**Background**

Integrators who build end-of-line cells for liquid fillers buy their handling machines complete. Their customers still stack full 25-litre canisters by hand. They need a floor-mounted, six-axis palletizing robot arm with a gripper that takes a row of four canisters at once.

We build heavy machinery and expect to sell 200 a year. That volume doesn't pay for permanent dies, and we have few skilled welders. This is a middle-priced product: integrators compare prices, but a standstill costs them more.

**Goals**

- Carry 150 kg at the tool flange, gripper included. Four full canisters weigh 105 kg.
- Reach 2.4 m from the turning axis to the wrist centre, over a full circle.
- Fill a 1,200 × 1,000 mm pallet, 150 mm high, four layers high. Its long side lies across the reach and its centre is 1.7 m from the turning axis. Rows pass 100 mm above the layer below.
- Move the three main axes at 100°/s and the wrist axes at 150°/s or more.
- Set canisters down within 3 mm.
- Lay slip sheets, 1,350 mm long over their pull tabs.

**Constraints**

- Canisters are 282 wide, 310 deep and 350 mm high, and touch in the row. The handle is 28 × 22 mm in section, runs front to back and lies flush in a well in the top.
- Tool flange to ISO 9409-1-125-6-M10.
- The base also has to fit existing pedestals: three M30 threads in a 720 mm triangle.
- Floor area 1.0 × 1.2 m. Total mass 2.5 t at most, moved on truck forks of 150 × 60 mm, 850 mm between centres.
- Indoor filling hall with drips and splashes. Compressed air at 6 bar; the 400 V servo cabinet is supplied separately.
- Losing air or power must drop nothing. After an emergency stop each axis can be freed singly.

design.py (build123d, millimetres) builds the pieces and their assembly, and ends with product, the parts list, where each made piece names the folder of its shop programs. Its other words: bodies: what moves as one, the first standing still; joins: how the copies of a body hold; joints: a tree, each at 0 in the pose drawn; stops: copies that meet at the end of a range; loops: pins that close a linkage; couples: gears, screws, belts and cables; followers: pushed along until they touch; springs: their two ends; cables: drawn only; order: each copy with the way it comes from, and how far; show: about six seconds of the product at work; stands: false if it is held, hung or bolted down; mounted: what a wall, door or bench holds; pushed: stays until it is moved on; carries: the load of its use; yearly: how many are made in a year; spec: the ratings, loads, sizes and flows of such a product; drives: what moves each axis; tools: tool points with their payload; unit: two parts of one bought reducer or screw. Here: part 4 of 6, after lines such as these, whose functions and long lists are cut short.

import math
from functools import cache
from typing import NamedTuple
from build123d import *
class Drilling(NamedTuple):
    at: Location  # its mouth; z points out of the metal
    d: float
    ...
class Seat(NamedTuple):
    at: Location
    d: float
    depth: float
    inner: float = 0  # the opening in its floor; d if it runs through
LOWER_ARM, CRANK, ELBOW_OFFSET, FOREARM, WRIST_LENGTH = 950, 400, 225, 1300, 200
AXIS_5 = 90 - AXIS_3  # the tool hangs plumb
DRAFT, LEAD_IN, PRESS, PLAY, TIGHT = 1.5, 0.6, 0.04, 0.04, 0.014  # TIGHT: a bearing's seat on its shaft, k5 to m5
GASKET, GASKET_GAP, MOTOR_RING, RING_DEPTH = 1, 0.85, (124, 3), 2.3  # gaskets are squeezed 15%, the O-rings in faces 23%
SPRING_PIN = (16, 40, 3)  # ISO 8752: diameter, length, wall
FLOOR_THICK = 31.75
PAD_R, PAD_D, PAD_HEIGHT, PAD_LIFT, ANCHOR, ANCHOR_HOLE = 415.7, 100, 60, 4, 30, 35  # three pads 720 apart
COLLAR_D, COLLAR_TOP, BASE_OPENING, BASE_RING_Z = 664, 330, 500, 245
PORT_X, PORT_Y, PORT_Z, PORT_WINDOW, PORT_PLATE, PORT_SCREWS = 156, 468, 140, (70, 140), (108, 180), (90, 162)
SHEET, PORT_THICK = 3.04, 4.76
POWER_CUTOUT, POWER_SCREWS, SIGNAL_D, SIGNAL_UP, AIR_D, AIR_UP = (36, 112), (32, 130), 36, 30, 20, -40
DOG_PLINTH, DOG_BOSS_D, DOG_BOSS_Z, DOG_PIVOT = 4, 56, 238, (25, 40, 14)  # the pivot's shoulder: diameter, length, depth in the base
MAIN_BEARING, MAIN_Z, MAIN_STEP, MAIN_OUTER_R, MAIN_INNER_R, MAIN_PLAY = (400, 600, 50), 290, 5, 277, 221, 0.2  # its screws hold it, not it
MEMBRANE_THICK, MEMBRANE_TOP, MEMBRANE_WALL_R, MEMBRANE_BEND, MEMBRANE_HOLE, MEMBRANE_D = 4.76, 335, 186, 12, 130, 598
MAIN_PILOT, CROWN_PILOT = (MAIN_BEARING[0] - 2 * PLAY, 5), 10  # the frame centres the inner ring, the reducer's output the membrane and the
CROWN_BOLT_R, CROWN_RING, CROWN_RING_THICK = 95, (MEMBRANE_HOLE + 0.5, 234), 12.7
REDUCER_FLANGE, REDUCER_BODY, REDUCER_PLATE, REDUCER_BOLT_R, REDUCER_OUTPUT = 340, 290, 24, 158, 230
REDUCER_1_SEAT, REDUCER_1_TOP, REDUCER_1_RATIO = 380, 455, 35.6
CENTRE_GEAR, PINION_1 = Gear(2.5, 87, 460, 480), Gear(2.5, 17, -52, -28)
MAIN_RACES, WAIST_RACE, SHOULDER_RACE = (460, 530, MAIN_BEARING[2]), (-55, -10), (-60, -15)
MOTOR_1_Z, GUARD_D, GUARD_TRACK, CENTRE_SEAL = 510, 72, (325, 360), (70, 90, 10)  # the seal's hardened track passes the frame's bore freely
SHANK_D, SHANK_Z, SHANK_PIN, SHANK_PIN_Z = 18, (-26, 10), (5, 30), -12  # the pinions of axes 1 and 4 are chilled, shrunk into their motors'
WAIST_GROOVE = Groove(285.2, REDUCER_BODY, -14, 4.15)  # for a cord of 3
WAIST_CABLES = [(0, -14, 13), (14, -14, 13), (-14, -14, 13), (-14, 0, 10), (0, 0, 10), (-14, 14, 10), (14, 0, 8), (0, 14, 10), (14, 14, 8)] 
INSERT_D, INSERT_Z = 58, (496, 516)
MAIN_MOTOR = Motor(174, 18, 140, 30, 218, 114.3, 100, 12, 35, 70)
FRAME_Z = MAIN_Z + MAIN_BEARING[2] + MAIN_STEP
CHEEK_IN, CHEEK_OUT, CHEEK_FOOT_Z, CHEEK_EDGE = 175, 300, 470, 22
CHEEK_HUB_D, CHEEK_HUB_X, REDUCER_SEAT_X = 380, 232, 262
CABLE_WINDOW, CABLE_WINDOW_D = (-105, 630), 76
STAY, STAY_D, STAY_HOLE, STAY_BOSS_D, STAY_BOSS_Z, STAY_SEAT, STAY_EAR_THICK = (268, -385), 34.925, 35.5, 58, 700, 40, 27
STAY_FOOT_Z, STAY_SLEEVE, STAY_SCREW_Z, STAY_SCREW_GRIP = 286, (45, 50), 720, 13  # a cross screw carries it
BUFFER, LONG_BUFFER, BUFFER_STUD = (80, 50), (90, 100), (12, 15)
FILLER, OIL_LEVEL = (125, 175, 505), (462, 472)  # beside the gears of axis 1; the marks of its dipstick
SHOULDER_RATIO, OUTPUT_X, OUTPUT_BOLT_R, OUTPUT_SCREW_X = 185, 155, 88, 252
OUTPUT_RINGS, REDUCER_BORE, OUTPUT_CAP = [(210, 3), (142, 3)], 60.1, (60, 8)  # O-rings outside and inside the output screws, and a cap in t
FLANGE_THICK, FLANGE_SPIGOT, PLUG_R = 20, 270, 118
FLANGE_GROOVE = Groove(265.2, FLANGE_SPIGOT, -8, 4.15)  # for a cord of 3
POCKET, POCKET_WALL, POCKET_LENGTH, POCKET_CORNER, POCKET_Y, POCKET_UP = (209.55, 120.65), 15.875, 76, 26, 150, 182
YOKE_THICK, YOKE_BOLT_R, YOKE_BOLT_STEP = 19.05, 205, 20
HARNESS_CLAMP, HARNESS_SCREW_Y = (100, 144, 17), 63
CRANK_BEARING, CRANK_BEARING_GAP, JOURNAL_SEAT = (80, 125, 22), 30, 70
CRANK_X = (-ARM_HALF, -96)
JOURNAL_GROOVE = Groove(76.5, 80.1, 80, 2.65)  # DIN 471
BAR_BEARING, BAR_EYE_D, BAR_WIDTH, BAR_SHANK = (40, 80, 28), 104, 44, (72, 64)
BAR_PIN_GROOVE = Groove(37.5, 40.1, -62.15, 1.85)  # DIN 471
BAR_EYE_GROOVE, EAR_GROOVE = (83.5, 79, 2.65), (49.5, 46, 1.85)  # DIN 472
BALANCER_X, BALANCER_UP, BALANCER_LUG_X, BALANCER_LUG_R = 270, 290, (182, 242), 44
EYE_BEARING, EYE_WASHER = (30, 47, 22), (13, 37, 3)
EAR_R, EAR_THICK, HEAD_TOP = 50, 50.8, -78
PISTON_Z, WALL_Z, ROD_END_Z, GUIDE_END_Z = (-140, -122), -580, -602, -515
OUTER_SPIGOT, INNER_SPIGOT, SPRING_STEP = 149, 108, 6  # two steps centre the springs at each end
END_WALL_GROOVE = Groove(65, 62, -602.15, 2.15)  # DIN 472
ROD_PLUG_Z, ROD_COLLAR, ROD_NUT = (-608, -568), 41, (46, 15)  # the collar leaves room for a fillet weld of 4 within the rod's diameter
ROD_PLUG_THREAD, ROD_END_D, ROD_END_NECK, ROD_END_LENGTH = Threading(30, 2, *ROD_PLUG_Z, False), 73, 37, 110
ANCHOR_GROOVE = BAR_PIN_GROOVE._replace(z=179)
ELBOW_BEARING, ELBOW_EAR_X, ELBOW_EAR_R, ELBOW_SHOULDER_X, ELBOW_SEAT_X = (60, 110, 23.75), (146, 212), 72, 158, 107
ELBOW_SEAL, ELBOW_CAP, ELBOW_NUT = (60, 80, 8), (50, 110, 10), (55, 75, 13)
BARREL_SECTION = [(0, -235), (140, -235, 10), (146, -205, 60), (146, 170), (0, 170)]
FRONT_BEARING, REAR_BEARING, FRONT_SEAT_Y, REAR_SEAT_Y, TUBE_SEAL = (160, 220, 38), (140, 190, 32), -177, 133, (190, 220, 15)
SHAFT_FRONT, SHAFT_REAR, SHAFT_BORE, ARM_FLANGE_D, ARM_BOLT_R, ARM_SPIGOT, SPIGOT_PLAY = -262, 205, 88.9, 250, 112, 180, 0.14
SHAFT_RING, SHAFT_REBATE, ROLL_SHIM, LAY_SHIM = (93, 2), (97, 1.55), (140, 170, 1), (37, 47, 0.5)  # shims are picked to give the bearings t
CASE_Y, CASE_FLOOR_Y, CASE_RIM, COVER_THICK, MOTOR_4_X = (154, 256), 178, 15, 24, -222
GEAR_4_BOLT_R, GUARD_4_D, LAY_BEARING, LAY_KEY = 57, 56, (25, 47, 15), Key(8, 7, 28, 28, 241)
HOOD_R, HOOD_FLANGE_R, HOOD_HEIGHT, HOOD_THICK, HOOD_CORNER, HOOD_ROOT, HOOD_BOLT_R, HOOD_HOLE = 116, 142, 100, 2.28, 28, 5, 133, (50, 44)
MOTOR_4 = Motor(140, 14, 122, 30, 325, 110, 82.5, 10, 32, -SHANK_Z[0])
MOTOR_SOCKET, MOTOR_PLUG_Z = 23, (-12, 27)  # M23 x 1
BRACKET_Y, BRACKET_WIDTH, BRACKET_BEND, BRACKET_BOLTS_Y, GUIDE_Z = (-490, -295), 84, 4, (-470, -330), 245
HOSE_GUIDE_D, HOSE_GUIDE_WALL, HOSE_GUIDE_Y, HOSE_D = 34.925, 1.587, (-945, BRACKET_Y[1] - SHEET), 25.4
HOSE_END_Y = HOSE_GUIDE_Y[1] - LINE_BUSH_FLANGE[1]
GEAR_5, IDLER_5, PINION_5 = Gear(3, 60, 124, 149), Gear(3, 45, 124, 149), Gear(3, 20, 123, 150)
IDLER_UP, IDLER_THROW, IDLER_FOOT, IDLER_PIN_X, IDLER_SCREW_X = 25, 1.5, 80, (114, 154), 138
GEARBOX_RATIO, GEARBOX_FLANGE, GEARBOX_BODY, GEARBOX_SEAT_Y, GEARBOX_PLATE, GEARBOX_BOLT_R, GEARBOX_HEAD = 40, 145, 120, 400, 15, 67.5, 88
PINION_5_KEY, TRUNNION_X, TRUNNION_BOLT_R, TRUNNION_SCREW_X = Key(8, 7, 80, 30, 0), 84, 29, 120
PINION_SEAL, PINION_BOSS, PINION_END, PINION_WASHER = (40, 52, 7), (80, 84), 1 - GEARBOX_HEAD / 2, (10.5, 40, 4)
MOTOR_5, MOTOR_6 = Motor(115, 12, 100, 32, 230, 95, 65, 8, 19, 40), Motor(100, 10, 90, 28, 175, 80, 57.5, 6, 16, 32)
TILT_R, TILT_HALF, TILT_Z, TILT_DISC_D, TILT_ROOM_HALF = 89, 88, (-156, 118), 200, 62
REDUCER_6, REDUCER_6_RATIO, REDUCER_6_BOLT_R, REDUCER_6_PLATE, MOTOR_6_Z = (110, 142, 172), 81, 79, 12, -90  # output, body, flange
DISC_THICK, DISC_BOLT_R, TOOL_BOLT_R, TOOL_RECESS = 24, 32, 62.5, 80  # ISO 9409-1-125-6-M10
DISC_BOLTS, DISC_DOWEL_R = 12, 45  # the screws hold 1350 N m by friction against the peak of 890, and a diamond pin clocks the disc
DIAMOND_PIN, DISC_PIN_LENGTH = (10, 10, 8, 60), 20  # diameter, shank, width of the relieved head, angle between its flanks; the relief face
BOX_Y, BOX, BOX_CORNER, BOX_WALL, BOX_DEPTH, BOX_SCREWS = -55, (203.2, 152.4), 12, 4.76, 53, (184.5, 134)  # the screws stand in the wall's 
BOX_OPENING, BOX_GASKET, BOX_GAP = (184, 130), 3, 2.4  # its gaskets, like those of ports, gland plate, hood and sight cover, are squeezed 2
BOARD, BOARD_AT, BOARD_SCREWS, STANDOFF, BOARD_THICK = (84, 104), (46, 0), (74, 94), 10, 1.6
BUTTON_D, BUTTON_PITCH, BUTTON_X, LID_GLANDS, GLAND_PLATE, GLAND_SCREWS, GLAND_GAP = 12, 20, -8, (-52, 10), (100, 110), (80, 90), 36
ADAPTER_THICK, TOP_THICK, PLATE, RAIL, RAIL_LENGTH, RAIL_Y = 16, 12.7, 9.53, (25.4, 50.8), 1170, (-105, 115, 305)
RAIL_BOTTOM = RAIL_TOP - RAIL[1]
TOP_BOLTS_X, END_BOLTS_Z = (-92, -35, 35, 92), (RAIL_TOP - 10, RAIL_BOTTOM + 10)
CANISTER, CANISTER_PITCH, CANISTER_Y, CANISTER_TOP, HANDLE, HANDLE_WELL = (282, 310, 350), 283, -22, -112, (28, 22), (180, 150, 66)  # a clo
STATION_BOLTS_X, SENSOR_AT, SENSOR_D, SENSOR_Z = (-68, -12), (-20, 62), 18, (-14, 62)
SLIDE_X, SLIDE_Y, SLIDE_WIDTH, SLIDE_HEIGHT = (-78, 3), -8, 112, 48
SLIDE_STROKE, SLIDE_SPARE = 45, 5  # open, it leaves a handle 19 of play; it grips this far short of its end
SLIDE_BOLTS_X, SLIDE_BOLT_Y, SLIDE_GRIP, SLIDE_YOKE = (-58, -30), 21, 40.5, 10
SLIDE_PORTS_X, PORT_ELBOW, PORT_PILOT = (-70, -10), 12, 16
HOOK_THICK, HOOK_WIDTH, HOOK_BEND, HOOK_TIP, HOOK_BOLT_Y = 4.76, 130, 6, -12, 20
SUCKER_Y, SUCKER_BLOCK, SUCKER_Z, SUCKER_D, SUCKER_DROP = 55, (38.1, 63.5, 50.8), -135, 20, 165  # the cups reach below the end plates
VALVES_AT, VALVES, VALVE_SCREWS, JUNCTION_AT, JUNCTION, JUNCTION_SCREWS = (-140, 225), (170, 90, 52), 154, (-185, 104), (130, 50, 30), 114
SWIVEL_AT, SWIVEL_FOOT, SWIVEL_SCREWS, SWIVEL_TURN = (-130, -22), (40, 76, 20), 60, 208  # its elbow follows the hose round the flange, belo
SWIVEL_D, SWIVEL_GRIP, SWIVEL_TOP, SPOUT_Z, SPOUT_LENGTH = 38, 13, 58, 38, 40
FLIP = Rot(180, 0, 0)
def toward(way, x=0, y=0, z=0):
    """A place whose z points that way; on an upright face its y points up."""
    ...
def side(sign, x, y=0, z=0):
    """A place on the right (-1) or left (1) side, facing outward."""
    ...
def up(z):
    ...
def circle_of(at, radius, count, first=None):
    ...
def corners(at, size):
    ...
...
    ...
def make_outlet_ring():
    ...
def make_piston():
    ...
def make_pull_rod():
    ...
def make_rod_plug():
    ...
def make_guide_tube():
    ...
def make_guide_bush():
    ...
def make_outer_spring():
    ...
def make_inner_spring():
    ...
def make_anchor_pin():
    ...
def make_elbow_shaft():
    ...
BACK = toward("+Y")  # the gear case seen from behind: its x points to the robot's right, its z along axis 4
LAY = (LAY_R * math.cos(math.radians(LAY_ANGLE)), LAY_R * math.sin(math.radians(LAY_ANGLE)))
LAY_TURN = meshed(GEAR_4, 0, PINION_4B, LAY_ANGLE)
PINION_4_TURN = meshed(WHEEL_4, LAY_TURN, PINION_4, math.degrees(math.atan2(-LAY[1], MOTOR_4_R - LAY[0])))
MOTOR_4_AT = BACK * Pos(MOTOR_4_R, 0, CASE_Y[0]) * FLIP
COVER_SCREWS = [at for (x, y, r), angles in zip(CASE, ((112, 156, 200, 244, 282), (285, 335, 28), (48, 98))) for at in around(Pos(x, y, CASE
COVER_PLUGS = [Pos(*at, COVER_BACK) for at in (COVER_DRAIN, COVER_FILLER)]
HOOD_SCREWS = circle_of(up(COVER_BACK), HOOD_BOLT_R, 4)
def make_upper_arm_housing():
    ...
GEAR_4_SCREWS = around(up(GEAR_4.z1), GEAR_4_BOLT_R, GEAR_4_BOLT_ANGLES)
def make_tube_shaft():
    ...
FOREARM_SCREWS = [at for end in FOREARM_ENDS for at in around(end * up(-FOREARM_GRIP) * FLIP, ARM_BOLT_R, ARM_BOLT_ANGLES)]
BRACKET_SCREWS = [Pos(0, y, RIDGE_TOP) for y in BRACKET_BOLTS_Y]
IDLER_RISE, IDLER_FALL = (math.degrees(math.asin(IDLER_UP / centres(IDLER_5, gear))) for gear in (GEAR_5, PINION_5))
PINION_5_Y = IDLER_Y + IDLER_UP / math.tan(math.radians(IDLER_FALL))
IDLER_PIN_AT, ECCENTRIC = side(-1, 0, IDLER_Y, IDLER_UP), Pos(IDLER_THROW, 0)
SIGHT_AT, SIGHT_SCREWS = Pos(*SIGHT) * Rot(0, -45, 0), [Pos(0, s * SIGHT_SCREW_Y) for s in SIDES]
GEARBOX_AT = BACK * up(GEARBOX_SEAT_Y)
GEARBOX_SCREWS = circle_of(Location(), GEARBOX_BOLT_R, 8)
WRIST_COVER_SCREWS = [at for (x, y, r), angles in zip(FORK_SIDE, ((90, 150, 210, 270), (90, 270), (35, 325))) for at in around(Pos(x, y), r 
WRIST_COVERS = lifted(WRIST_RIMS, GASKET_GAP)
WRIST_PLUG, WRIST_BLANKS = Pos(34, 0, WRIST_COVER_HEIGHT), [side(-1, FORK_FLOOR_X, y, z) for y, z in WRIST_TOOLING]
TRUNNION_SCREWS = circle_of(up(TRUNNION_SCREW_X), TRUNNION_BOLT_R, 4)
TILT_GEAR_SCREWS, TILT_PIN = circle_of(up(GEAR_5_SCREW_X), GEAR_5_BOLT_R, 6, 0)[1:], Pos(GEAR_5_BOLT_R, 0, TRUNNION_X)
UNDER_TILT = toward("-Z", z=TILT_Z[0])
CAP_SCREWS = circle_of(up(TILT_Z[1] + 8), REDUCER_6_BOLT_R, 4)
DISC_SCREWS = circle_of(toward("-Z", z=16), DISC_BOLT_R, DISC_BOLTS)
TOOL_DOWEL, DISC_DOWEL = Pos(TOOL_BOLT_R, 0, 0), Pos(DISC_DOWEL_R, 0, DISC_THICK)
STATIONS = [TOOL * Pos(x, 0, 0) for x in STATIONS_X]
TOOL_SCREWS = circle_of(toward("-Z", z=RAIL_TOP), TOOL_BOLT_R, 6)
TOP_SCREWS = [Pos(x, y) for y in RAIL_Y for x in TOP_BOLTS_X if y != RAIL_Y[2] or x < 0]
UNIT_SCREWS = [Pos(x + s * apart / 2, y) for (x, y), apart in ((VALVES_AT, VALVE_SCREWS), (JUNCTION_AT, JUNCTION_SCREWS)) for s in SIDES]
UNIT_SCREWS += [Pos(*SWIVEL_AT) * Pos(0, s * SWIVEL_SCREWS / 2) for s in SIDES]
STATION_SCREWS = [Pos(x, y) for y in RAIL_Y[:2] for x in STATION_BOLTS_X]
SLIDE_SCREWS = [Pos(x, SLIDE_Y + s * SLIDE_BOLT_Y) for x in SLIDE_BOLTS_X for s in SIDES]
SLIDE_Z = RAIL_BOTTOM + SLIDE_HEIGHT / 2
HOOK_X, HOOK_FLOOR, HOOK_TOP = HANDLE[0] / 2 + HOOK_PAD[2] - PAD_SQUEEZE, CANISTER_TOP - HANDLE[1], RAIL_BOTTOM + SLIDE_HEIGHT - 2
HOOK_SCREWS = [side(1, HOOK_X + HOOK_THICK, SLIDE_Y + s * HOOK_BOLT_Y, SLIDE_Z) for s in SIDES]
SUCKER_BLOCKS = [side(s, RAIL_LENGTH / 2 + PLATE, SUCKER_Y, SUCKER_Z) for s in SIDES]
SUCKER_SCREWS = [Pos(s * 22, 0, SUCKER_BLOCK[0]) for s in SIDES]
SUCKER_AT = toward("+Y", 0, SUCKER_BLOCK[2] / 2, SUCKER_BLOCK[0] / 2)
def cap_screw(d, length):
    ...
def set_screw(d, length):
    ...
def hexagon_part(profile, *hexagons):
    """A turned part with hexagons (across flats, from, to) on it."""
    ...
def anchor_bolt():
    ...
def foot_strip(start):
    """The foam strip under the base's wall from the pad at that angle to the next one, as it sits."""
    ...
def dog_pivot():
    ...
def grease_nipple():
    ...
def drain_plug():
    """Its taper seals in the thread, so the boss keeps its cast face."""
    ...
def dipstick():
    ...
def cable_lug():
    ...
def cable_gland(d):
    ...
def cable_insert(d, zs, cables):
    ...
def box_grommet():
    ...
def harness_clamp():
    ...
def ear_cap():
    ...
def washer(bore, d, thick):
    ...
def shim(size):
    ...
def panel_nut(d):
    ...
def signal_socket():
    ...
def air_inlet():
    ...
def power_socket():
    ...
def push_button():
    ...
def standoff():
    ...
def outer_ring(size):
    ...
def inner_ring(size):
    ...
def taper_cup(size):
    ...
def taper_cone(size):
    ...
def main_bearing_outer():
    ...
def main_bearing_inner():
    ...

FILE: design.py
def eye_ring(outer):
    """One ring of a spherical plain bearing, about its middle."""
    bore, d, width = EYE_BEARING
    if outer:
        return turned([(38.1, -9), (d, -9, 0.5), (d, 9, 0.5), (38.1, 9), (41.1, 0)])
    return turned([(bore, -width / 2, 0.5), (37.3, -width / 2), (41, 0), (37.3, width / 2), (bore, width / 2, 0.5)])


def rod_end():
    with BuildPart() as end:
        add([round_body(ring_profile(0, ROD_END_D, -9, 9, 2), side(1, 0)), round_body([(0, 24), (17, 24), (30, ROD_END_NECK), (30, ROD_END_LENGTH, 1), (0, ROD_END_LENGTH)])])
        cut(round_body([(0, -9), (38.1, -9), (41.1, 0), (38.1, 9), (0, 9)], side(1, 0)))
    return end.part


def lip_seal(size):
    bore, d, width = size
    share = min(1, (d - bore) / 20)
    lip, back, case = bore + 3 * share, bore + 7 * share, d - 5 * share
    return turned([(lip, 0), (d, 0, 0.5), (d, width, 0.5), (case, width), (case, 0.3 * width), (back, 0.3 * width), (back, 0.9 * width), (lip, 0.9 * width), (bore, 0.7 * width)])


def v_ring():
    d, height = MAIN_BEARING[1], FRAME_Z - COLLAR_TOP
    return turned([(d - 2, 0), (d + 24, 0), (d + 24, 7), (d + 8, 8), (d + 34, height - 1.5), (d + 32, height), (d - 2, 10)])


def o_ring(bore, cord):
    with BuildPart() as ring:
        Torus((bore + cord) / 2, cord / 2)
    return ring.part


def circlip(bore, d, thick):
    with BuildPart() as clip:
        revolve(half_section(ring_profile(bore, d, 0, thick)), Axis.Z, 335)
    return clip.part


def lock_nut():
    bore, d, width = ELBOW_NUT
    with BuildPart() as nut:
        revolve(half_section([(bore, 0), (d, 0, 3), (d, width), (bore, width)]), Axis.Z)
        cut(*[prism(oblong(6, 7), 0, width, at) for at in circle_of(Location(), d / 2, 4)])
    return nut.part


def parallel_key(key):
    return plate(oblong(key.width, key.length, key.width / 2), key.height)


def buffer(d, height):
    stud, length = BUFFER_STUD
    return turned([(0, -length), (stud, -length, 0.6), (stud, 0), (d, 0), (d, 4), (d - 4, height, 4), (0, height)])


def spring_pin():
    """As it sits in its holes, about its middle."""
    d, length, wall = SPRING_PIN
    with BuildPart() as pin:
        revolve(half_section([(d - 2 * wall, -length / 2), (d, -length / 2, 1.5), (d, length / 2, 1.5), (d - 2 * wall, length / 2)]), Axis.Z)
        cut(block((-0.6, 0.6), (-d, 0), (-length, length)))
    return pin.part


def diamond_pin(length):
    """A round shank below z = 0, and a head that bears on two narrow lands, along y only."""
    d, shank, width, angle = DIAMOND_PIN
    tip = width / 2 / math.tan(math.radians(angle / 2))
    with BuildPart() as pin:
        revolve(half_section([(0, 0), (d - PLAY, 0), (d - PLAY, length - shank, 1.5), (0, length - shank)]), Axis.Z)
        extrude(outline([(width / 2, 0), (0, tip), (-width / 2, 0), (0, -tip)]), length - shank, dir=(0, 0, 1), mode=Mode.INTERSECT)
        revolve(half_section([(0, -shank), (d + PRESS / 2, -shank, 1), (d + PRESS / 2, 0), (0, 0)]), Axis.Z)
    return pin.part


def sealing_cap():
    d, height = REDUCER_BORE + 0.2, OUTPUT_CAP[1]
    return turned([(0, 0), (d, 0, 0.5), (d, height, 0.5), (d - 5, height), (d - 5, 2), (0, 2)])


def motor_sockets(motor):
    """Where the power plug and the resolver plug go on; z points out of the socket."""
    if motor == MAIN_MOTOR:
        return [toward("-Z", x, -motor.body / 2 - 21, motor.length - 90) for x in (-22, 22)]
    if motor == MOTOR_6:
        return [toward("+X", 2, y, motor.length + 20) for y in (-18, 18)]  # under the tilt cap
    return [Pos(0, y * motor.body, motor.length + 20) for y in (-0.3, 0.3)]


def motor_stator(motor):
    """Case, winding and connection box of a servo motor; its mounting face lies on z = 0."""
    length, room = motor.length, 0.7 * motor.body
    with BuildPart() as case:
        extrude(outline(oblong(motor.body, motor.body, motor.corner)), length)
        fillet(lying_in(case.edges(), Plane.XY.offset(length)), 6)
        for z in (0.62 * length, length - 24):  # seams of the brake housing and the resolver cover
            cut(prism(oblong(motor.flange, motor.flange), z, z + 1.5) - prism(oblong(motor.body - 3, motor.body - 3, motor.corner), z, z + 1.5))
        extrude(outline(oblong(motor.flange, motor.flange, motor.bolt + 2)), motor.plate)
        add(round_body(ring_profile(0, motor.spigot - PLAY, -3.5, 1, 0.5)))
        if motor == MAIN_MOTOR:
            add(prism(oblong(90, 60, 8, 0, -motor.body / 2 - 12), length - 70, length - 8))
        elif motor == MOTOR_6:
            add(prism(oblong(18, 62, 6, -24), length - 6, length + 33))
        add([rod(MOTOR_SOCKET, -21, 0, at) for at in motor_sockets(motor)])
        cut(round_body([(0, -5), (motor.shaft + 0.1, -5), (motor.shaft + 0.1, 30), (0.55 * motor.body + 1, 30), (0.55 * motor.body + 1, 0.64 * length), (room, 0.64 * length), (room, length - 8), (0, length - 8)]))
        machine(bolted(motor_screws(up(motor.plate), motor), motor.bolt, motor.plate))
    return case.part


def motor_key(motor, more=0):
    return block((0, motor.shaft * 0.6 + more), (-motor.shaft / 7, motor.shaft / 7), (-motor.reach, -12 + 100 * more))


def motor_rotor(motor, bored=False):
    """Its shaft is keyed, or short and bored for a pinion's shank."""
    drum, tip = 0.55 * motor.body, SHANK_Z[0] if bored else -motor.reach
    with BuildPart() as rotor:
        revolve(half_section([(0, tip), (motor.shaft, tip, 0.5), (motor.shaft, 30.05), (drum, 30.05), (drum, 0.64 * motor.length - 0.05), (motor.shaft, 0.64 * motor.length - 0.05),
                              (motor.shaft, motor.length - 10), (0, motor.length - 10)]), Axis.Z)
        if bored:
            machine([Seat(up(tip) * FLIP, SHANK_D, SHANK_Z[1] - tip + 2), Drilling(SHANK_PIN_AT * up(motor.shaft), SHANK_PIN[0], 2 * motor.shaft)])
        else:
            add(motor_key(motor))
    return rotor.part


def motor_brake(motor):
    return turned(ring_profile(motor.shaft + 0.1, 0.7 * motor.body, 0.64 * motor.length, motor.length - 34))


def motor_resolver(motor):
    return turned([(motor.shaft + 0.6, motor.length - 34), (0.7 * motor.body, motor.length - 34), (0.7 * motor.body, motor.length - 29), (motor.shaft + 30, motor.length - 29),
                   (motor.shaft + 30, motor.length - 8), (motor.shaft + 0.6, motor.length - 8)])


def keyed_input(profile, motor, at=Location()):
    """The input gear of a reducer, bored and keywayed for the motor that stands at that place."""
    with BuildPart() as sleeve:
        revolve(half_section(profile), Axis.Z)
        cut(rod(motor.shaft, -motor.reach, 0, at))
        cut(at * motor_key(motor, 0.2))
    return sleeve.part


def reducer_case(low, high, race, *grooves):
    """The pin housing of a cycloidal reducer, with its flange from z = 0 up."""
    bore, wide = REDUCER_OUTPUT + 2, REDUCER_OUTPUT + 24.06
    return turned([(bore, low), (REDUCER_BODY - PLAY, low, 1), (REDUCER_BODY - PLAY, 0), (REDUCER_FLANGE, 0), (REDUCER_FLANGE, REDUCER_PLATE), (FLANGE_SPIGOT, REDUCER_PLATE, 1), (FLANGE_SPIGOT, high),
                   (bore, high), (bore, race[1] + 0.03), (wide, race[1] + 0.03), (wide, race[0] - 0.03), (bore, race[0] - 0.03)],
                  [*grooves, *bolted(circle_of(up(REDUCER_PLATE), REDUCER_BOLT_R, 12), 12, REDUCER_PLATE)])


def input_band(d, race, play=0):
    """The bearing of a reducer's input, drawn as a band on it."""
    return [(d, race[0] - play), (d + 16, race[0] - play), (d + 16, race[1] - 10 + play), (d, race[1] - 10 + play)]


def reducer_carrier(bore, low, high, race, holes, spigot=None):
    """Its output: the carrier with the lobed discs and main bearings, drawn as one band."""
    d, wide = REDUCER_OUTPUT - PLAY, REDUCER_OUTPUT + 24
    face = [(spigot, high), (spigot, high + CROWN_PILOT, 1), (bore, high + CROWN_PILOT)] if spigot else [(bore, high)]
    return turned([(bore, low), (d, low, 1), (d, race[0]), (wide, race[0]), (wide, race[1]), (d, race[1]), (d, high, 1), *face, *input_band(bore, race, 0.05)[::-1]], holes)


def shoulder_input():
    return keyed_input([(0, -66), (60, -66, 1), *input_band(60, SHOULDER_RACE), (60, 30, 1), (0, 30)], MAIN_MOTOR, up(REDUCER_PLATE + FLANGE_THICK))


def shoulder_output():
    low, head = OUTPUT_X - REDUCER_SEAT_X, OUTPUT_SCREW_X - REDUCER_SEAT_X
    return reducer_carrier(REDUCER_BORE, low, 8, SHOULDER_RACE, bolted(circle_of(up(head), OUTPUT_BOLT_R, 12), 16, head - low, 18))

def waist_output():
    face = REDUCER_1_SEAT - MEMBRANE_TOP
    return reducer_carrier(CENTRE_SEAL[1], REDUCER_1_SEAT - REDUCER_1_TOP, face, WAIST_RACE, tapped(circle_of(up(face), CROWN_BOLT_R, 12), 16, 28), MEMBRANE_HOLE - PLAY)


def centre_gear():
    tip = CENTRE_GEAR.module * (CENTRE_GEAR.teeth + 2)
    band = [(d, REDUCER_1_SEAT - z) for d, z in input_band(89.9, WAIST_RACE)[::-1]]
    return turned([(76, 390), (89.9, 390), *band, (89.9, CENTRE_GEAR.z0), (tip, CENTRE_GEAR.z0), (tip, CENTRE_GEAR.z1), (76, CENTRE_GEAR.z1)], gear=CENTRE_GEAR)


def gearbox_case():
    out = PINION_5_Y - GEARBOX_SEAT_Y
    with BuildPart() as case:
        revolve(half_section([(0, -85), (GEARBOX_BODY - PLAY, -85, 6), (GEARBOX_BODY - PLAY, 0), (GEARBOX_FLANGE, 0, 0.5), (GEARBOX_FLANGE, GEARBOX_PLATE), (MOTOR_5.spigot, GEARBOX_PLATE),
                              (MOTOR_5.spigot, GEARBOX_PLATE - 5), (40.1, GEARBOX_PLATE - 5), (40.1, -45), (0, -45)]), Axis.Z)
        add(prism(oblong(GEARBOX_HEAD, GEARBOX_HEAD, 10), out - GEARBOX_HEAD / 2, -80))
        cut(round_body(gearbox_hub(0, 0.06), side(1, 0, 0, out)))
        cut(rod(24.1, out, -40))
        machine(bolted(lifted(GEARBOX_SCREWS, GEARBOX_PLATE), 5, GEARBOX_PLATE) + tapped(motor_screws(up(GEARBOX_PLATE), MOTOR_5), 8, 14))
    return case.part


def gearbox_hub(bore, play=0):
    half = GEARBOX_HEAD / 2
    return [(bore, -half), (48 + play, -half), (48 + play, -20 - play), (72 + play, -20 - play), (72 + play, play), (48 + play, play), (48 + play, half), (bore, half)]


def gearbox_input():
    tip = PINION_5_Y + 37 - GEARBOX_SEAT_Y - GEARBOX_PLATE
    return keyed_input([(0, tip), (24, tip, 3), (24, -59.9), (40, -59.9, 1), (40, -8, 1), (0, -8)], MOTOR_5)


def gearbox_output():
    with BuildPart() as hub:
        revolve(half_section(gearbox_hub(PINION_5_KEY.shaft)), Axis.Z)
        cut(keyway(PINION_5_KEY, -GEARBOX_HEAD, GEARBOX_HEAD))
    return hub.part


def hand_reducer_case():
    output, body, flange = REDUCER_6
    low, seat = TILT_Z[0] - REDUCER_6_PLATE, TILT_Z[0]
    return turned([(output + 1, low), (flange, low, 1), (flange, seat), (body - PLAY, seat), (body - PLAY, MOTOR_6_Z, 1), (MOTOR_6.spigot, MOTOR_6_Z), (MOTOR_6.spigot, MOTOR_6_Z - 5), (30.1, MOTOR_6_Z - 5),
                   (30.1, -108), (output + 1, -108), (output + 1, -124.97), (output + 12.06, -124.97), (output + 12.06, -150.03), (output + 1, -150.03)],
                  bolted(circle_of(toward("-Z", z=low), REDUCER_6_BOLT_R, 8), 6, REDUCER_6_PLATE) + tapped(motor_screws(up(MOTOR_6_Z), MOTOR_6), 6, 12))


def hand_reducer_output():
    d, face = REDUCER_6[0], DISC_THICK - WRIST_LENGTH
    return turned([(0, face + 5), (40, face + 5), (40, face), (d, face, 1), (d, -150), (d + 12, -150), (d + 12, -125), (d, -125), (d, -110), (30.1, -110), (30.1, -140), (0, -140)],
                  tapped(circle_of(toward("-Z", z=face), DISC_BOLT_R, DISC_BOLTS), 8, 16) + drilled([up(-WRIST_LENGTH) * DISC_DOWEL * FLIP], 10, 11, "ream", False))


SLIDE_RODS = [(toward("+X", 0, SLIDE_Y + y, SLIDE_Z), d) for y, d in ((-39, 20), (0, 14), (39, 20))]
SLIDE_PORTS = [toward("-Y", x, SLIDE_Y - SLIDE_WIDTH / 2, SLIDE_Z) for x in SLIDE_PORTS_X]


def slide_body():
    with BuildPart() as body:
        extrude(outline(oblong(SLIDE_WIDTH, SLIDE_HEIGHT, 3, SLIDE_Y, SLIDE_Z), Plane.YZ.offset(SLIDE_X[0])), SLIDE_X[1] - SLIDE_X[0])
        cut(*[rod(d + 0.1, SLIDE_X[0] + 5, SLIDE_X[1], at) for at, d in SLIDE_RODS])
        cut(*[block(SLIDE_X, (SLIDE_Y + y - 2, SLIDE_Y + y + 2), (SLIDE_Z + 20, 0)) for y in (-8, 8)])  # grooves of the reed switches
        machine(bolted(lifted(SLIDE_SCREWS, RAIL_BOTTOM + SLIDE_GRIP), 6, SLIDE_GRIP, SLIDE_HEIGHT - SLIDE_GRIP) + tapped(SLIDE_PORTS, 9.73, 6))
    return body.part


def slide_yoke():
    with BuildPart() as yoke:
        extrude(outline(oblong(SLIDE_WIDTH - 2, SLIDE_HEIGHT - 4, 3, SLIDE_Y, SLIDE_Z), Plane.YZ.offset(HOOK_X)), -SLIDE_YOKE)
        add([rod(d, SLIDE_X[0] + 5 + SLIDE_SPARE, HOOK_X - SLIDE_YOKE, at) for at, d in SLIDE_RODS])
        machine(tapped(lifted(HOOK_SCREWS, -HOOK_THICK), 6, 9))
    return yoke.part


def flow_control(pilot):
    """A throttle elbow with a branch for the pilot hose on that side."""
    with BuildPart() as valve:
        revolve(half_section([(0, -5), (9.73, -5), (9.73, 0), (15, 0), (15, 20), (6, 20), (6, 23), (11, 23), (11, 27, 1), (0, 27)]), Axis.Z)
        add([rod(12, 0, 24, toward("+Y", z=PORT_ELBOW)), rod(8, 0, PORT_PILOT, toward(pilot, z=PORT_ELBOW))])
    return valve.part


def sensor():
    face, plug = SENSOR_Z
    return hexagon_part([(0, face), (SENSOR_D, face), (SENSOR_D, plug - 18, 2), (12, plug - 18), (12, plug), (0, plug)], (24, 0, 4))


def sucker():
    return hexagon_part([(6, -SUCKER_DROP - 10), (14, -SUCKER_DROP - 10), (14, -70), (SUCKER_D, -70), (SUCKER_D, 20), (26, 20), (26, 105, 2), (14, 105), (14, 140), (6, 140)], (27, 0, 8), (19, 112, 128))


def suction_cup():
    return turned([(13.5, 0), (22, 0), (22, -12), (40, -17), (28, -23), (50, -33), (47, -34), (23, -23), (33, -17), (13.5, -12)])


def valve_terminal():
    length, width, height = VALVES
    with BuildPart() as unit:
        extrude(outline(oblong(length, width, 3)), 20)
        add([prism(oblong(20, width - 8, 2, 22 * k - 55), 20, height) for k in range(6)])
        machine(bolted([Pos(s * VALVE_SCREWS / 2, 0, 20) for s in SIDES], 6, 20))
    return unit.part


def junction_block():
    with BuildPart() as unit:
        extrude(outline(oblong(*JUNCTION[:2], 4)), JUNCTION[2])
        add(round_body(ring_profile(0, 34, 1, 48, 3), Pos(-28, 0)))  # pressure switch
        machine(bolted([Pos(s * JUNCTION_SCREWS / 2, 0, JUNCTION[2]) for s in SIDES], 6, JUNCTION[2]))
    return unit.part


SPOUT = toward("+X", z=SPOUT_Z)


def swivel_neck(play=0):
    """The elbow's neck, with the collar that keeps it in the foot."""
    return [(0, 3 - play), (32 + 2 * play, 3 - play), (32 + 2 * play, 9 + play), (28 + 2 * play, 9 + play), (28 + 2 * play, SWIVEL_FOOT[2] + 0.5)]


def swivel_foot():
    *size, height = SWIVEL_FOOT
    with BuildPart() as foot:
        extrude(outline(oblong(*size, 6)), height)
        cut(round_body([*swivel_neck(0.05), (0, height + 0.5)]))
        machine(bolted([Pos(0, s * SWIVEL_SCREWS / 2, SWIVEL_GRIP) for s in SIDES], 6, SWIVEL_GRIP, height - SWIVEL_GRIP))
    return foot.part


def swivel_elbow():
    with BuildPart() as elbow:
        revolve(half_section([*swivel_neck(), (SWIVEL_D, SWIVEL_FOOT[2] + 0.5), (SWIVEL_D, SWIVEL_TOP, 2), (0, SWIVEL_TOP)]), Axis.Z)
        add(round_body(ring_profile(0, HOSE_D + 6, 0, SPOUT_LENGTH, 1), SPOUT))
    return elbow.part


def canister():
    width, depth, height = CANISTER

    def shell(inset):
        rows = [(-height + inset, 16), (-height + 20, 0), (-52, 0), (-22, 14), (-inset, 52)]
        return Solid.make_loft([outline(oblong(width - less / 2 - 2 * inset, depth - less - 2 * inset, 42), Plane.XY.offset(z)).outer_wire() for z, less in rows], True)

    with BuildPart() as can:
        add(shell(0))
        cut(prism(oblong(*HANDLE_WELL[:2], 20), -HANDLE_WELL[2], 1))
        extrude(outline(oblong(*HANDLE, 7, 0, -HANDLE[1] / 2), Plane.XZ), HANDLE_WELL[1] / 2, both=True)
        add(round_body(ring_profile(0, 50, -2, 22, 2), Pos(70, 102)))  # screw cap
        cut(shell(2) - prism(oblong(HANDLE_WELL[0] + 4, HANDLE_WELL[1] + 4, 22), -HANDLE_WELL[2] - 2, 1))
    return can.part


# ================================================================ where the copies stand
CHEEKS = [FRAME * on_cheek(s, 0) for s in SIDES]  # right: axis 3, left: axis 2
SHOULDER_REDUCERS = lifted(CHEEKS, REDUCER_SEAT_X)
OUTPUT_FACES = [CRANKED * side(-1, OUTPUT_X), ARM * side(1, OUTPUT_X)]
MOTOR_FLANGES = lifted(SHOULDER_REDUCERS, REDUCER_PLATE)
MAIN_MOTORS = [FRAME * MOTOR_1_AT, *lifted(MOTOR_FLANGES, FLANGE_THICK)[::-1]]  # axes 1, 2, 3
WAIST_REDUCER = FRAME * toward("-Z", z=REDUCER_1_SEAT)
YOKES = lifted(CHEEKS, CHEEK_OUT)
FORK_POCKETS = [SHOULDER * toward("+Y", s * (CHEEK_OUT + YOKE_THICK + POCKET[0] / 2), y - POCKET_LENGTH / 2, POCKET_UP) for s in SIDES for y in (-POCKET_Y, POCKET_Y)]
ELBOWS = [ELBOW * side(s, 0) for s in SIDES]
ANCHOR_PINS = [FRAME * on_cheek(s, 0, BALANCER_UP) for s in SIDES]
EYE_ENDS = lifted(ELBOWS + ANCHOR_PINS, BALANCER_X + EYE_BEARING[2] / 2)
BAR_EYES = [BAR * side(1, 0, 0, z) for z in (0, LOWER_ARM)]
JOURNAL = CRANKED * side(1, CRANK_X[1])
CRANK_BEARINGS = [JOURNAL * up(z) for z in (6, 6 + CRANK_BEARING[2] + CRANK_BEARING_GAP)]
ROLL = UPPER * BACK
LAY_AT = ROLL * Pos(*LAY) * Rot(0, 0, LAY_TURN)
LAY_BEARINGS = [LAY_AT * up(CASE_FLOOR_Y - LAY_BEARING[2]), LAY_AT * up(CASE_Y[1] + LAY_BEARING[2]) * FLIP]
TUBE_BEARINGS = [ROLL * up(FRONT_SEAT_Y) * FLIP, ROLL * up(REAR_SEAT_Y)]
HOSE_END = ROLL * Pos(0, GUIDE_Z, HOSE_END_Y) * FLIP
FORKS = [WRIST * side(s, 0) for s in SIDES]
TRUNNIONS = [TILT * side(s, 0) for s in SIDES]
IDLER_TURN = meshed(GEAR_5, 90 - AXIS_5, IDLER_5, 180 - IDLER_RISE)
IDLER_AT = WRIST * IDLER_PIN_AT * Rot(0, 0, IDLER_TURN)
PINION_5_AT = WRIST * side(-1, 0, PINION_5_Y) * Rot(0, 0, meshed(IDLER_5, IDLER_TURN, PINION_5, 180 + IDLER_FALL))
GEARBOX = WRIST * GEARBOX_AT
WRIST_MOTORS = [UPPER * MOTOR_4_AT, GEARBOX * up(GEARBOX_PLATE), TILT * up(MOTOR_6_Z)]  # axes 4, 5, 6
MOTOR_PINIONS = [MAIN_MOTORS[0] * Rot(0, 0, meshed(CENTRE_GEAR, -90, PINION_1, -90) - 180), WRIST_MOTORS[0] * Rot(0, 0, -PINION_4_TURN)]  # axes 1, 4
LID = FRAME * BOX_AT * up(BOX_DEPTH + 2 * BOX_GAP)
BOARD_PLACE = FRAME * BOX_AT * Pos(*BOARD_AT, STANDOFF)
GLAND_PLATES = [FRAME * GLAND_PLATE_AT * up(BOX_GAP), LID * Pos(*LID_GLANDS)]
POWER_PORT, SIGNAL_PORT = (BASE * port * up(BOX_GAP) for port in PORTS)
SUCKERS = [TOOL * at * SUCKER_AT for at in SUCKER_BLOCKS]
GRIPPER_DECK = TOOL * up(-ADAPTER_THICK)
SWIVEL = GRIPPER_DECK * Pos(*SWIVEL_AT) * Rot(0, 0, SWIVEL_TURN)


def on(frames, places):
    return [frame * at for frame in (frames if isinstance(frames, list) else [frames]) for at in places]


OIL_PLUGS = on(MOTOR_FLANGES, FLANGE_PLUGS) + on(ROLL, COVER_PLUGS) + on(on(WRIST, WRIST_COVERS), [WRIST_PLUG]) + on(WRIST, WRIST_BLANKS)
# ISO 4762 screws, grade 12.9 in the joints: thread, length, places.
# All screws, plugs and the elbow shafts are set with anaerobic locking compound, which also seals the threads that open into a gear case.
SCREWS = {
    "Outer ring screw": (16, 80, on(BASE, OUTER_RING_SCREWS)),
    "Crown screw": (16, 40, on(BASE, CROWN_SCREWS)),
    "Port screw": (6, 16, on([POWER_PORT, SIGNAL_PORT], corners(up(PORT_THICK), PORT_SCREWS))),
    "Socket screw": (4, 10, corners(POWER_PORT * up(PORT_THICK + 5), POWER_SCREWS)),
    "Earth screw": (8, 12, [BASE * EARTH * up(1 + EARTH_WASHER[2])]),
    "Zero plate screw": (4, 10, on(BASE * ZERO_PLATE, lifted(ZERO_SCREWS, SHEET))),
    "Stay screw": (8, 30, [FRAME * STAY_SCREW]),
    "Inner ring screw": (16, 60, on(FRAME, INNER_RING_SCREWS)),
    "Waist reducer screw": (12, 50, on(FRAME, REDUCER_1_SCREWS)),
    "Waist motor screw": (12, 40, motor_screws(MAIN_MOTORS[0] * up(MAIN_MOTOR.plate), MAIN_MOTOR)),
    "Main motor screw": (12, 35, on(MAIN_MOTORS[1:], motor_screws(up(MAIN_MOTOR.plate), MAIN_MOTOR))),
    "Flange screw": (12, 70, on(MOTOR_FLANGES, circle_of(up(FLANGE_THICK), REDUCER_BOLT_R, 12))),
    "Output screw": (16, 120, on([CRANKED * side(-1, 0), ARM * side(1, 0)], circle_of(up(OUTPUT_SCREW_X), OUTPUT_BOLT_R, 12))),
    "Yoke screw": (16, 45, on(YOKES, yoke_screws(up(YOKE_THICK)))),
    "Box screw": (6, 70, corners(LID * up(SHEET), BOX_SCREWS)),
    "Gland plate screw": (6, 16, corners(GLAND_PLATES[0] * up(SHEET), GLAND_SCREWS)),
    "Board screw": (3, 6, corners(BOARD_PLACE * up(BOARD_THICK), BOARD_SCREWS)),
    "Weight screw": (20, 70, on(CRANKED, WEIGHT_SCREWS)),
    "Eye screw": (12, 25, lifted(EYE_ENDS, EYE_WASHER[2])),
    "Balancer screw": (10, 16, on(BALANCERS, JACKS)),
    "Harness screw": (6, 25, on(ARM, lifted(HARNESS_SCREWS, HARNESS_CLAMP[2]))),
    "Roll gear screw": (10, 35, on(ROLL, GEAR_4_SCREWS)),
    "Gear cover screw": (6, 30, on(ROLL, lifted(COVER_SCREWS, 17))),
    "Hood screw": (6, 16, on(ROLL, lifted(HOOD_SCREWS, BOX_GAP + HOOD_THICK))),
    "Roll motor screw": (10, 35, motor_screws(WRIST_MOTORS[0] * up(MOTOR_4.plate), MOTOR_4)),
    "Forearm screw": (12, 40, on(UPPER, FOREARM_SCREWS)),
    "Bracket screw": (10, 20, on(UPPER, lifted(BRACKET_SCREWS, SHEET))),
    "Gearbox screw": (5, 25, on(GEARBOX, lifted(GEARBOX_SCREWS, GEARBOX_PLATE))),
    "Tilt motor screw": (8, 25, motor_screws(WRIST_MOTORS[1] * up(MOTOR_5.plate), MOTOR_5)),
    "Wrist cover screw": (6, 20, on(on(WRIST, WRIST_COVERS), lifted(WRIST_COVER_SCREWS, 9))),
    "Tilt gear screw": (16, 80, on(TRUNNIONS[0], TILT_GEAR_SCREWS)),
    "Trunnion screw": (10, 50, on(TRUNNIONS[1], TRUNNION_SCREWS)),
    "Idler screw": (16, 45, [WRIST * IDLER_PIN_AT * ECCENTRIC * up(IDLER_SCREW_X)]),
    "Pinion screw": (10, 25, [PINION_5_AT * FLIP * up(GEARBOX_HEAD / 2 + PINION_WASHER[2])]),
    "Sight cover screw": (4, 12, on(WRIST * SIGHT_AT, lifted(SIGHT_SCREWS, BOX_GAP + SHEET))),
    "Hand motor screw": (6, 20, motor_screws(WRIST_MOTORS[2] * up(MOTOR_6.plate), MOTOR_6)),
    "Hand reducer screw": (6, 25, circle_of(TILT * UNDER_TILT * up(REDUCER_6_PLATE), REDUCER_6_BOLT_R, 8)),
    "Cap screw": (6, 20, on(TILT * up(GASKET_GAP), CAP_SCREWS)),
    "Disc screw": (8, 20, on(TOOL, DISC_SCREWS)),
    "Tool screw": (10, 45, on(TOOL, TOOL_SCREWS)),
    "Top plate screw": (8, 30, on(GRIPPER_DECK, TOP_SCREWS)),
    "End plate screw": (8, 25, [TOOL * side(s, RAIL_LENGTH / 2 + PLATE, y, z) for s in SIDES for y in RAIL_Y for z in END_BOLTS_Z]),
    "Station screw": (8, 25, [at * up(RAIL_BOTTOM - PLATE) * FLIP for at in on(STATIONS, STATION_SCREWS)]),
    "Cylinder screw": (6, 50, on(STATIONS, lifted(SLIDE_SCREWS[:2], RAIL_BOTTOM + SLIDE_GRIP))),
    "Stop screw": (6, 60, on(STATIONS, lifted(SLIDE_SCREWS[2:], RAIL_BOTTOM + SLIDE_GRIP))),
    "Hook screw": (6, 12, on(STATIONS, HOOK_SCREWS)),
    "Block screw": (6, 45, on(on(TOOL, SUCKER_BLOCKS), SUCKER_SCREWS)),
    "Valve screw": (6, 30, on(GRIPPER_DECK, lifted(UNIT_SCREWS[:2], 20))),
    "Junction screw": (6, 40, on(GRIPPER_DECK, lifted(UNIT_SCREWS[2:4], JUNCTION[2]))),
    "Swivel screw": (6, 25, on(GRIPPER_DECK, lifted(UNIT_SCREWS[4:], SWIVEL_GRIP))),
}


def screws(name):
    d, length, places = SCREWS[name]
    return each(places, cap_screw(d, length))


def each(places, piece):
    return [place * piece for place in places]


if __name__ == "__main__":
    assembly = Compound(children=[
        BASE * up(-FLOOR_THICK) * make_floor_plate(),  # Floor plate-1
        BASE * make_base(),  # Base-1
        BASE * foot_strip(210),  # Front strip-1
        *each([BASE, BASE * up(PAD_LIFT) * Rot(0, 180, 0)], foot_strip(90)),  # Side strip
        *each(on(BASE, lifted(PADS, PAD_HEIGHT)), anchor_bolt()),  # Anchor bolt
        POWER_PORT * make_power_plate(),  # Power plate-1
        SIGNAL_PORT * make_signal_plate(),  # Signal plate-1
        *each(lifted([POWER_PORT, SIGNAL_PORT], -(BOX_GAP + BOX_GASKET) / 2), make_port_gasket()),  # Port gasket
        POWER_PORT * up(PORT_THICK) * power_socket(),  # Power connector-1
        SIGNAL_PORT * Pos(0, SIGNAL_UP, PORT_THICK) * signal_socket(),  # Signal connector-1
        SIGNAL_PORT * Pos(0, AIR_UP, PORT_THICK) * air_inlet(),  # Air inlet-1
        BASE * EARTH * cable_lug(),  # Earth lug-1
        BASE * EARTH * up(1) * washer(*EARTH_WASHER),  # Toothed washer-1
        BASE * DOG_AT * make_stop_dog(),  # Stop dog-1
        BASE * DOG_AT * up(-DOG_PIVOT[2]) * dog_pivot(),  # Dog pivot-1
        BASE * ZERO_PLATE * make_zero_plate(),  # Zero plate-1
        BASE * GREASE_NIPPLE * grease_nipple(),  # Grease nipple-1
        BASE * make_membrane(),  # Membrane-1
        BASE * up(CROWN_Z - CROWN_RING_THICK) * make_crown_ring(),  # Crown ring-1
        BASE * up(MAIN_Z) * main_bearing_outer(),  # Main bearing outer ring-1
        FRAME * up(MAIN_Z) * main_bearing_inner(),  # Main bearing inner ring-1
        BASE * up(COLLAR_TOP) * v_ring(),  # Main seal-1
        FRAME * make_frame(),  # Frame-1
        WAIST_REDUCER * reducer_case(REDUCER_1_SEAT - REDUCER_1_TOP, 10, WAIST_RACE, WAIST_GROOVE),  # Waist reducer case-1
        WAIST_REDUCER * up(WAIST_GROOVE.z + WAIST_GROOVE.width / 2) * o_ring(285, 3),  # Waist O-ring-1
        BASE * toward("-Z", z=REDUCER_1_SEAT) * waist_output(),  # Waist reducer output-1
        FRAME * Rot(0, 0, -90) * centre_gear(),  # Waist centre gear-1
        FRAME * make_centre_tube(),  # Centre tube-1
        FRAME * cable_insert(INSERT_D, INSERT_Z, WAIST_CABLES),  # Waist grommet-1

        BASE * up(MEMBRANE_TOP + 1) * lip_seal(CENTRE_SEAL),  # Centre seal-1
        FRAME * Pos(*STAY, STAY_FOOT_Z) * make_stay(),  # Stay-1
        FRAME * Pos(*STAY, STAY_FOOT_Z) * washer(STAY_D - 1, *STAY_SLEEVE),  # Stay sleeve-1
        *each(on(FRAME, BUFFERS), buffer(*BUFFER)),  # Buffer
        *each([FRAME * REAR_BUFFER, ARM * FOLD_BUFFER], buffer(*LONG_BUFFER)),  # Long buffer
        FRAME * DRAIN * drain_plug(),  # Drain plug-1
        FRAME * Pos(*FILLER) * dipstick(),  # Dipstick-1
        *each(MAIN_MOTORS, motor_stator(MAIN_MOTOR)),  # Main motor stator
        *each(MAIN_MOTORS, motor_brake(MAIN_MOTOR)),  # Main motor brake
        *each(MAIN_MOTORS, motor_resolver(MAIN_MOTOR)),  # Main motor resolver
        MOTOR_PINIONS[0] * motor_rotor(MAIN_MOTOR, bored=True),  # Waist motor rotor-1
        MOTOR_PINIONS[0] * make_waist_pinion(),  # Waist pinion-1
        *each(on(MOTOR_PINIONS, [SHANK_PIN_AT * up(-SHANK_PIN[1] / 2)]), turned(ring_profile(0, SHANK_PIN[0], 0, SHANK_PIN[1], 0.5))),  # Shank pin
        *each(MAIN_MOTORS[:0:-1], motor_rotor(MAIN_MOTOR)),  # Shoulder motor rotor
        *each(SHOULDER_REDUCERS, reducer_case(-92, 10, SHOULDER_RACE)),  # Shoulder reducer case
        *each([CRANKED * side(-1, REDUCER_SEAT_X), ARM * side(1, REDUCER_SEAT_X)], shoulder_output()),  # Shoulder reducer output
        *each(SHOULDER_REDUCERS, shoulder_input()),  # Shoulder reducer input
        *each(lifted(OUTPUT_FACES, 1), sealing_cap()),  # Output cap
        *each(lifted(OUTPUT_FACES, -RING_DEPTH / 2), o_ring(*OUTPUT_RINGS[0])),  # Outer output O-ring
        *each(lifted(OUTPUT_FACES, -RING_DEPTH / 2), o_ring(*OUTPUT_RINGS[1])),  # Inner output O-ring
        *each(MOTOR_FLANGES, make_motor_flange()),  # Motor flange
        *each(lifted(MOTOR_FLANGES, FLANGE_GROOVE.z + FLANGE_GROOVE.width / 2), o_ring(265, 3)),  # Flange O-ring
        *each(lifted(MAIN_MOTORS + WRIST_MOTORS[:1], -RING_DEPTH / 2), o_ring(*MOTOR_RING)),  # Motor O-ring
        *each(OIL_PLUGS, set_screw(12, 10)),  # Oil plug
        *each(YOKES, make_pocket_yoke()),  # Pocket yoke
        *each(FORK_POCKETS, make_fork_pocket()),  # Fork pocket
        FRAME * side(1, CHEEK_OUT, *CABLE_WINDOW) * box_grommet(),  # Box grommet-1
        *each(lifted([FRAME * BOX_AT * up(BOX_GAP), LID], -(BOX_GAP + BOX_GASKET) / 2), make_box_gasket()),  # Box gasket
        FRAME * BOX_AT * up(BOX_GAP) * make_box_wall(),  # Box wall-1
        LID * make_box_lid(),  # Box lid-1
        GLAND_PLATES[0] * make_gland_plate(),  # Gland plate-1
        GLAND_PLATES[0] * up(-(BOX_GAP + BOX_GASKET) / 2) * make_gland_gasket(),  # Gland gasket-1
        *each(on(GLAND_PLATES, [GLANDS[20]]), cable_gland(20)),  # Power gland
        *each(on(GLAND_PLATES, [GLANDS[16]]), cable_gland(16)),  # Signal gland
        SIGNAL_PORT * Pos(0, SIGNAL_UP) * FLIP * panel_nut(SIGNAL_D),  # Connector nut-1
        *each(on(GLAND_PLATES, [GLANDS[20] * FLIP * up(SHEET)]) + [SIGNAL_PORT * Pos(0, AIR_UP) * FLIP], panel_nut(20)),  # Large panel nut
        *each(on(GLAND_PLATES, [GLANDS[16] * FLIP * up(SHEET)]), panel_nut(16)),  # Small panel nut
        *each(on(LID, BUTTONS), push_button()),  # Brake release button
        *each(on(on(LID, BUTTONS), [FLIP * up(SHEET)]), panel_nut(BUTTON_D)),  # Button nut
        *each(on(FRAME, STANDOFFS), standoff()),  # Standoff
        BOARD_PLACE * make_measuring_board(),  # Measuring board-1
        ARM * make_lower_arm(),  # Lower arm-1
        *each(on(ARM, [ARM_WAYS[0] * up(HARNESS_CLAMP[2]) * Rot(0, 180, 0), ARM_WAYS[1]]), harness_clamp()),  # Harness clamp
        CRANKED * make_crank(),  # Crank-1
        JOURNAL * make_crank_journal(),  # Crank journal-1
        *each(CRANK_BEARINGS, outer_ring(CRANK_BEARING)),  # Crank bearing outer ring
        *each(CRANK_BEARINGS, inner_ring(CRANK_BEARING)),  # Crank bearing inner ring
        CRANK_BEARINGS[0] * up(CRANK_BEARING[2]) * make_crank_spacer(),  # Crank spacer-1
        JOURNAL * up(JOURNAL_GROOVE.z) * circlip(JOURNAL_GROOVE.d, 91, 2.5),  # Journal circlip-1
        CRANKED * WEIGHT_AT * make_counterweight(),  # Counterweight-1
        BAR * make_parallel_bar(),  # Parallel bar-1
        *each(lifted(BAR_EYES, -BAR_BEARING[2] / 2), outer_ring(BAR_BEARING)),  # Bar bearing outer ring
        *each(lifted(BAR_EYES, -BAR_BEARING[2] / 2), inner_ring(BAR_BEARING)),  # Bar bearing inner ring
        *each(lifted(BAR_EYES, BAR_BEARING[2] / 2), circlip(69.5, BAR_EYE_GROOVE[0], 2.5)),  # Bar eye circlip
        *each(on(BAR_EYES, [up(BAR_BEARING[2] / 2), FLIP * up(BAR_BEARING[2] / 2)]), make_bar_spacer()),  # Bar spacer
        *each(BAR_EYES, make_bar_pin()),  # Bar pin
        *each(lifted(BAR_EYES, BAR_PIN_GROOVE.z), circlip(BAR_PIN_GROOVE.d, 48, 1.75)),  # Bar circlip
        *each(ANCHOR_PINS, make_anchor_pin()),  # Anchor pin
        *each(lifted(ANCHOR_PINS, ANCHOR_GROOVE.z), circlip(ANCHOR_GROOVE.d, 48, 1.75)),  # Anchor circlip
        *each(EYE_ENDS, washer(*EYE_WASHER)),  # Eye washer
        *each(BALANCERS, make_balancer_tube()),  # Balancer tube
        *each(BALANCERS, make_balancer_head()),  # Balancer head
        *each([at * side(s, -EAR_THICK / 2) for s, at in zip(SIDES, BALANCERS)], make_balancer_ear()),  # Balancer ear
        *each(lifted(ELBOWS, BALANCER_X), eye_ring(True)),  # Ear bearing outer ring
        *each(lifted(ELBOWS, BALANCER_X), eye_ring(False)),  # Ear bearing inner ring
        *each(lifted(ELBOWS, BALANCER_X + 9), circlip(40.7, EAR_GROOVE[0], 1.75)),  # Ear circlip
        *each(lifted(ELBOWS, BALANCER_X + EAR_THICK / 2), ear_cap()),  # Ear cap
        *each(BALANCERS, make_end_wall()),  # End wall
        *each(BALANCERS, make_outlet_ring()),  # Outlet ring
        *each(lifted(BALANCERS, END_WALL_GROOVE.z + 0.15), circlip(55, END_WALL_GROOVE.d, 2)),  # Outlet circlip
        *each(BALANCERS, make_guide_tube()),  # Guide tube
        *each(BALANCERS, make_guide_bush()),  # Guide bush
        *each(lifted(BALANCERS, WALL_Z), make_outer_spring()),  # Outer spring
        *each(lifted(BALANCERS, WALL_Z + SPRING_STEP), make_inner_spring()),  # Inner spring
        *each(RODS, make_piston()),  # Piston
        *each(RODS, make_pull_rod()),  # Pull rod
        *each(RODS, make_rod_plug()),  # Rod plug
        *each(on(RODS, [up(ROD_PLUG_Z[0] - ROD_NUT[1]) * Rot(0, 0, 30)]), plate(hexagon(ROD_NUT[0]), ROD_NUT[1], drilled([up(ROD_NUT[1])], 30, ROD_NUT[1]))),  # Rod nut
        *each(lifted(RODS, BALANCER_UP - LOWER_ARM), rod_end()),  # Rod end
        *each(ROD_EYES, eye_ring(False)),  # Rod end ball
        *each(ELBOWS, make_elbow_shaft()),  # Elbow shaft
        *each(lifted(ELBOWS, ELBOW_EAR_X[0]), lip_seal(ELBOW_SEAL)),  # Elbow inner seal
        *each(lifted(ELBOWS, ELBOW_SHOULDER_X), taper_cup(ELBOW_BEARING)),  # Elbow bearing outer ring
        *each(lifted(ELBOWS, ELBOW_SHOULDER_X), taper_cone(ELBOW_BEARING)),  # Elbow bearing inner ring
        *each(lifted(ELBOWS, ELBOW_SHOULDER_X + ELBOW_BEARING[2]), lock_nut()),  # Elbow lock nut
        *each([at * up(ELBOW_EAR_X[1] - 1) * FLIP for at in ELBOWS], lip_seal(ELBOW_CAP)),  # Elbow outer seal
        UPPER * make_upper_arm_housing(),  # Upper arm housing-1
        ROLL * make_tube_shaft(),  # Tube shaft-1
        TUBE_BEARINGS[0] * taper_cup(FRONT_BEARING),  # Front bearing outer ring-1
        TUBE_BEARINGS[0] * taper_cone(FRONT_BEARING),  # Front bearing inner ring-1
        TUBE_BEARINGS[1] * taper_cup(REAR_BEARING),  # Rear bearing outer ring-1
        TUBE_BEARINGS[1] * taper_cone(REAR_BEARING),  # Rear bearing inner ring-1
        TUBE_BEARINGS[1] * up(REAR_BEARING[2]) * shim(ROLL_SHIM),  # Roll shim-1
        ROLL * up(SHAFT_REAR - SHAFT_REBATE[1] / 2) * o_ring(*SHAFT_RING),  # Shaft O-ring-1
        ROLL * up(BARREL_SECTION[0][1] + 1) * lip_seal(TUBE_SEAL),  # Tube seal-1
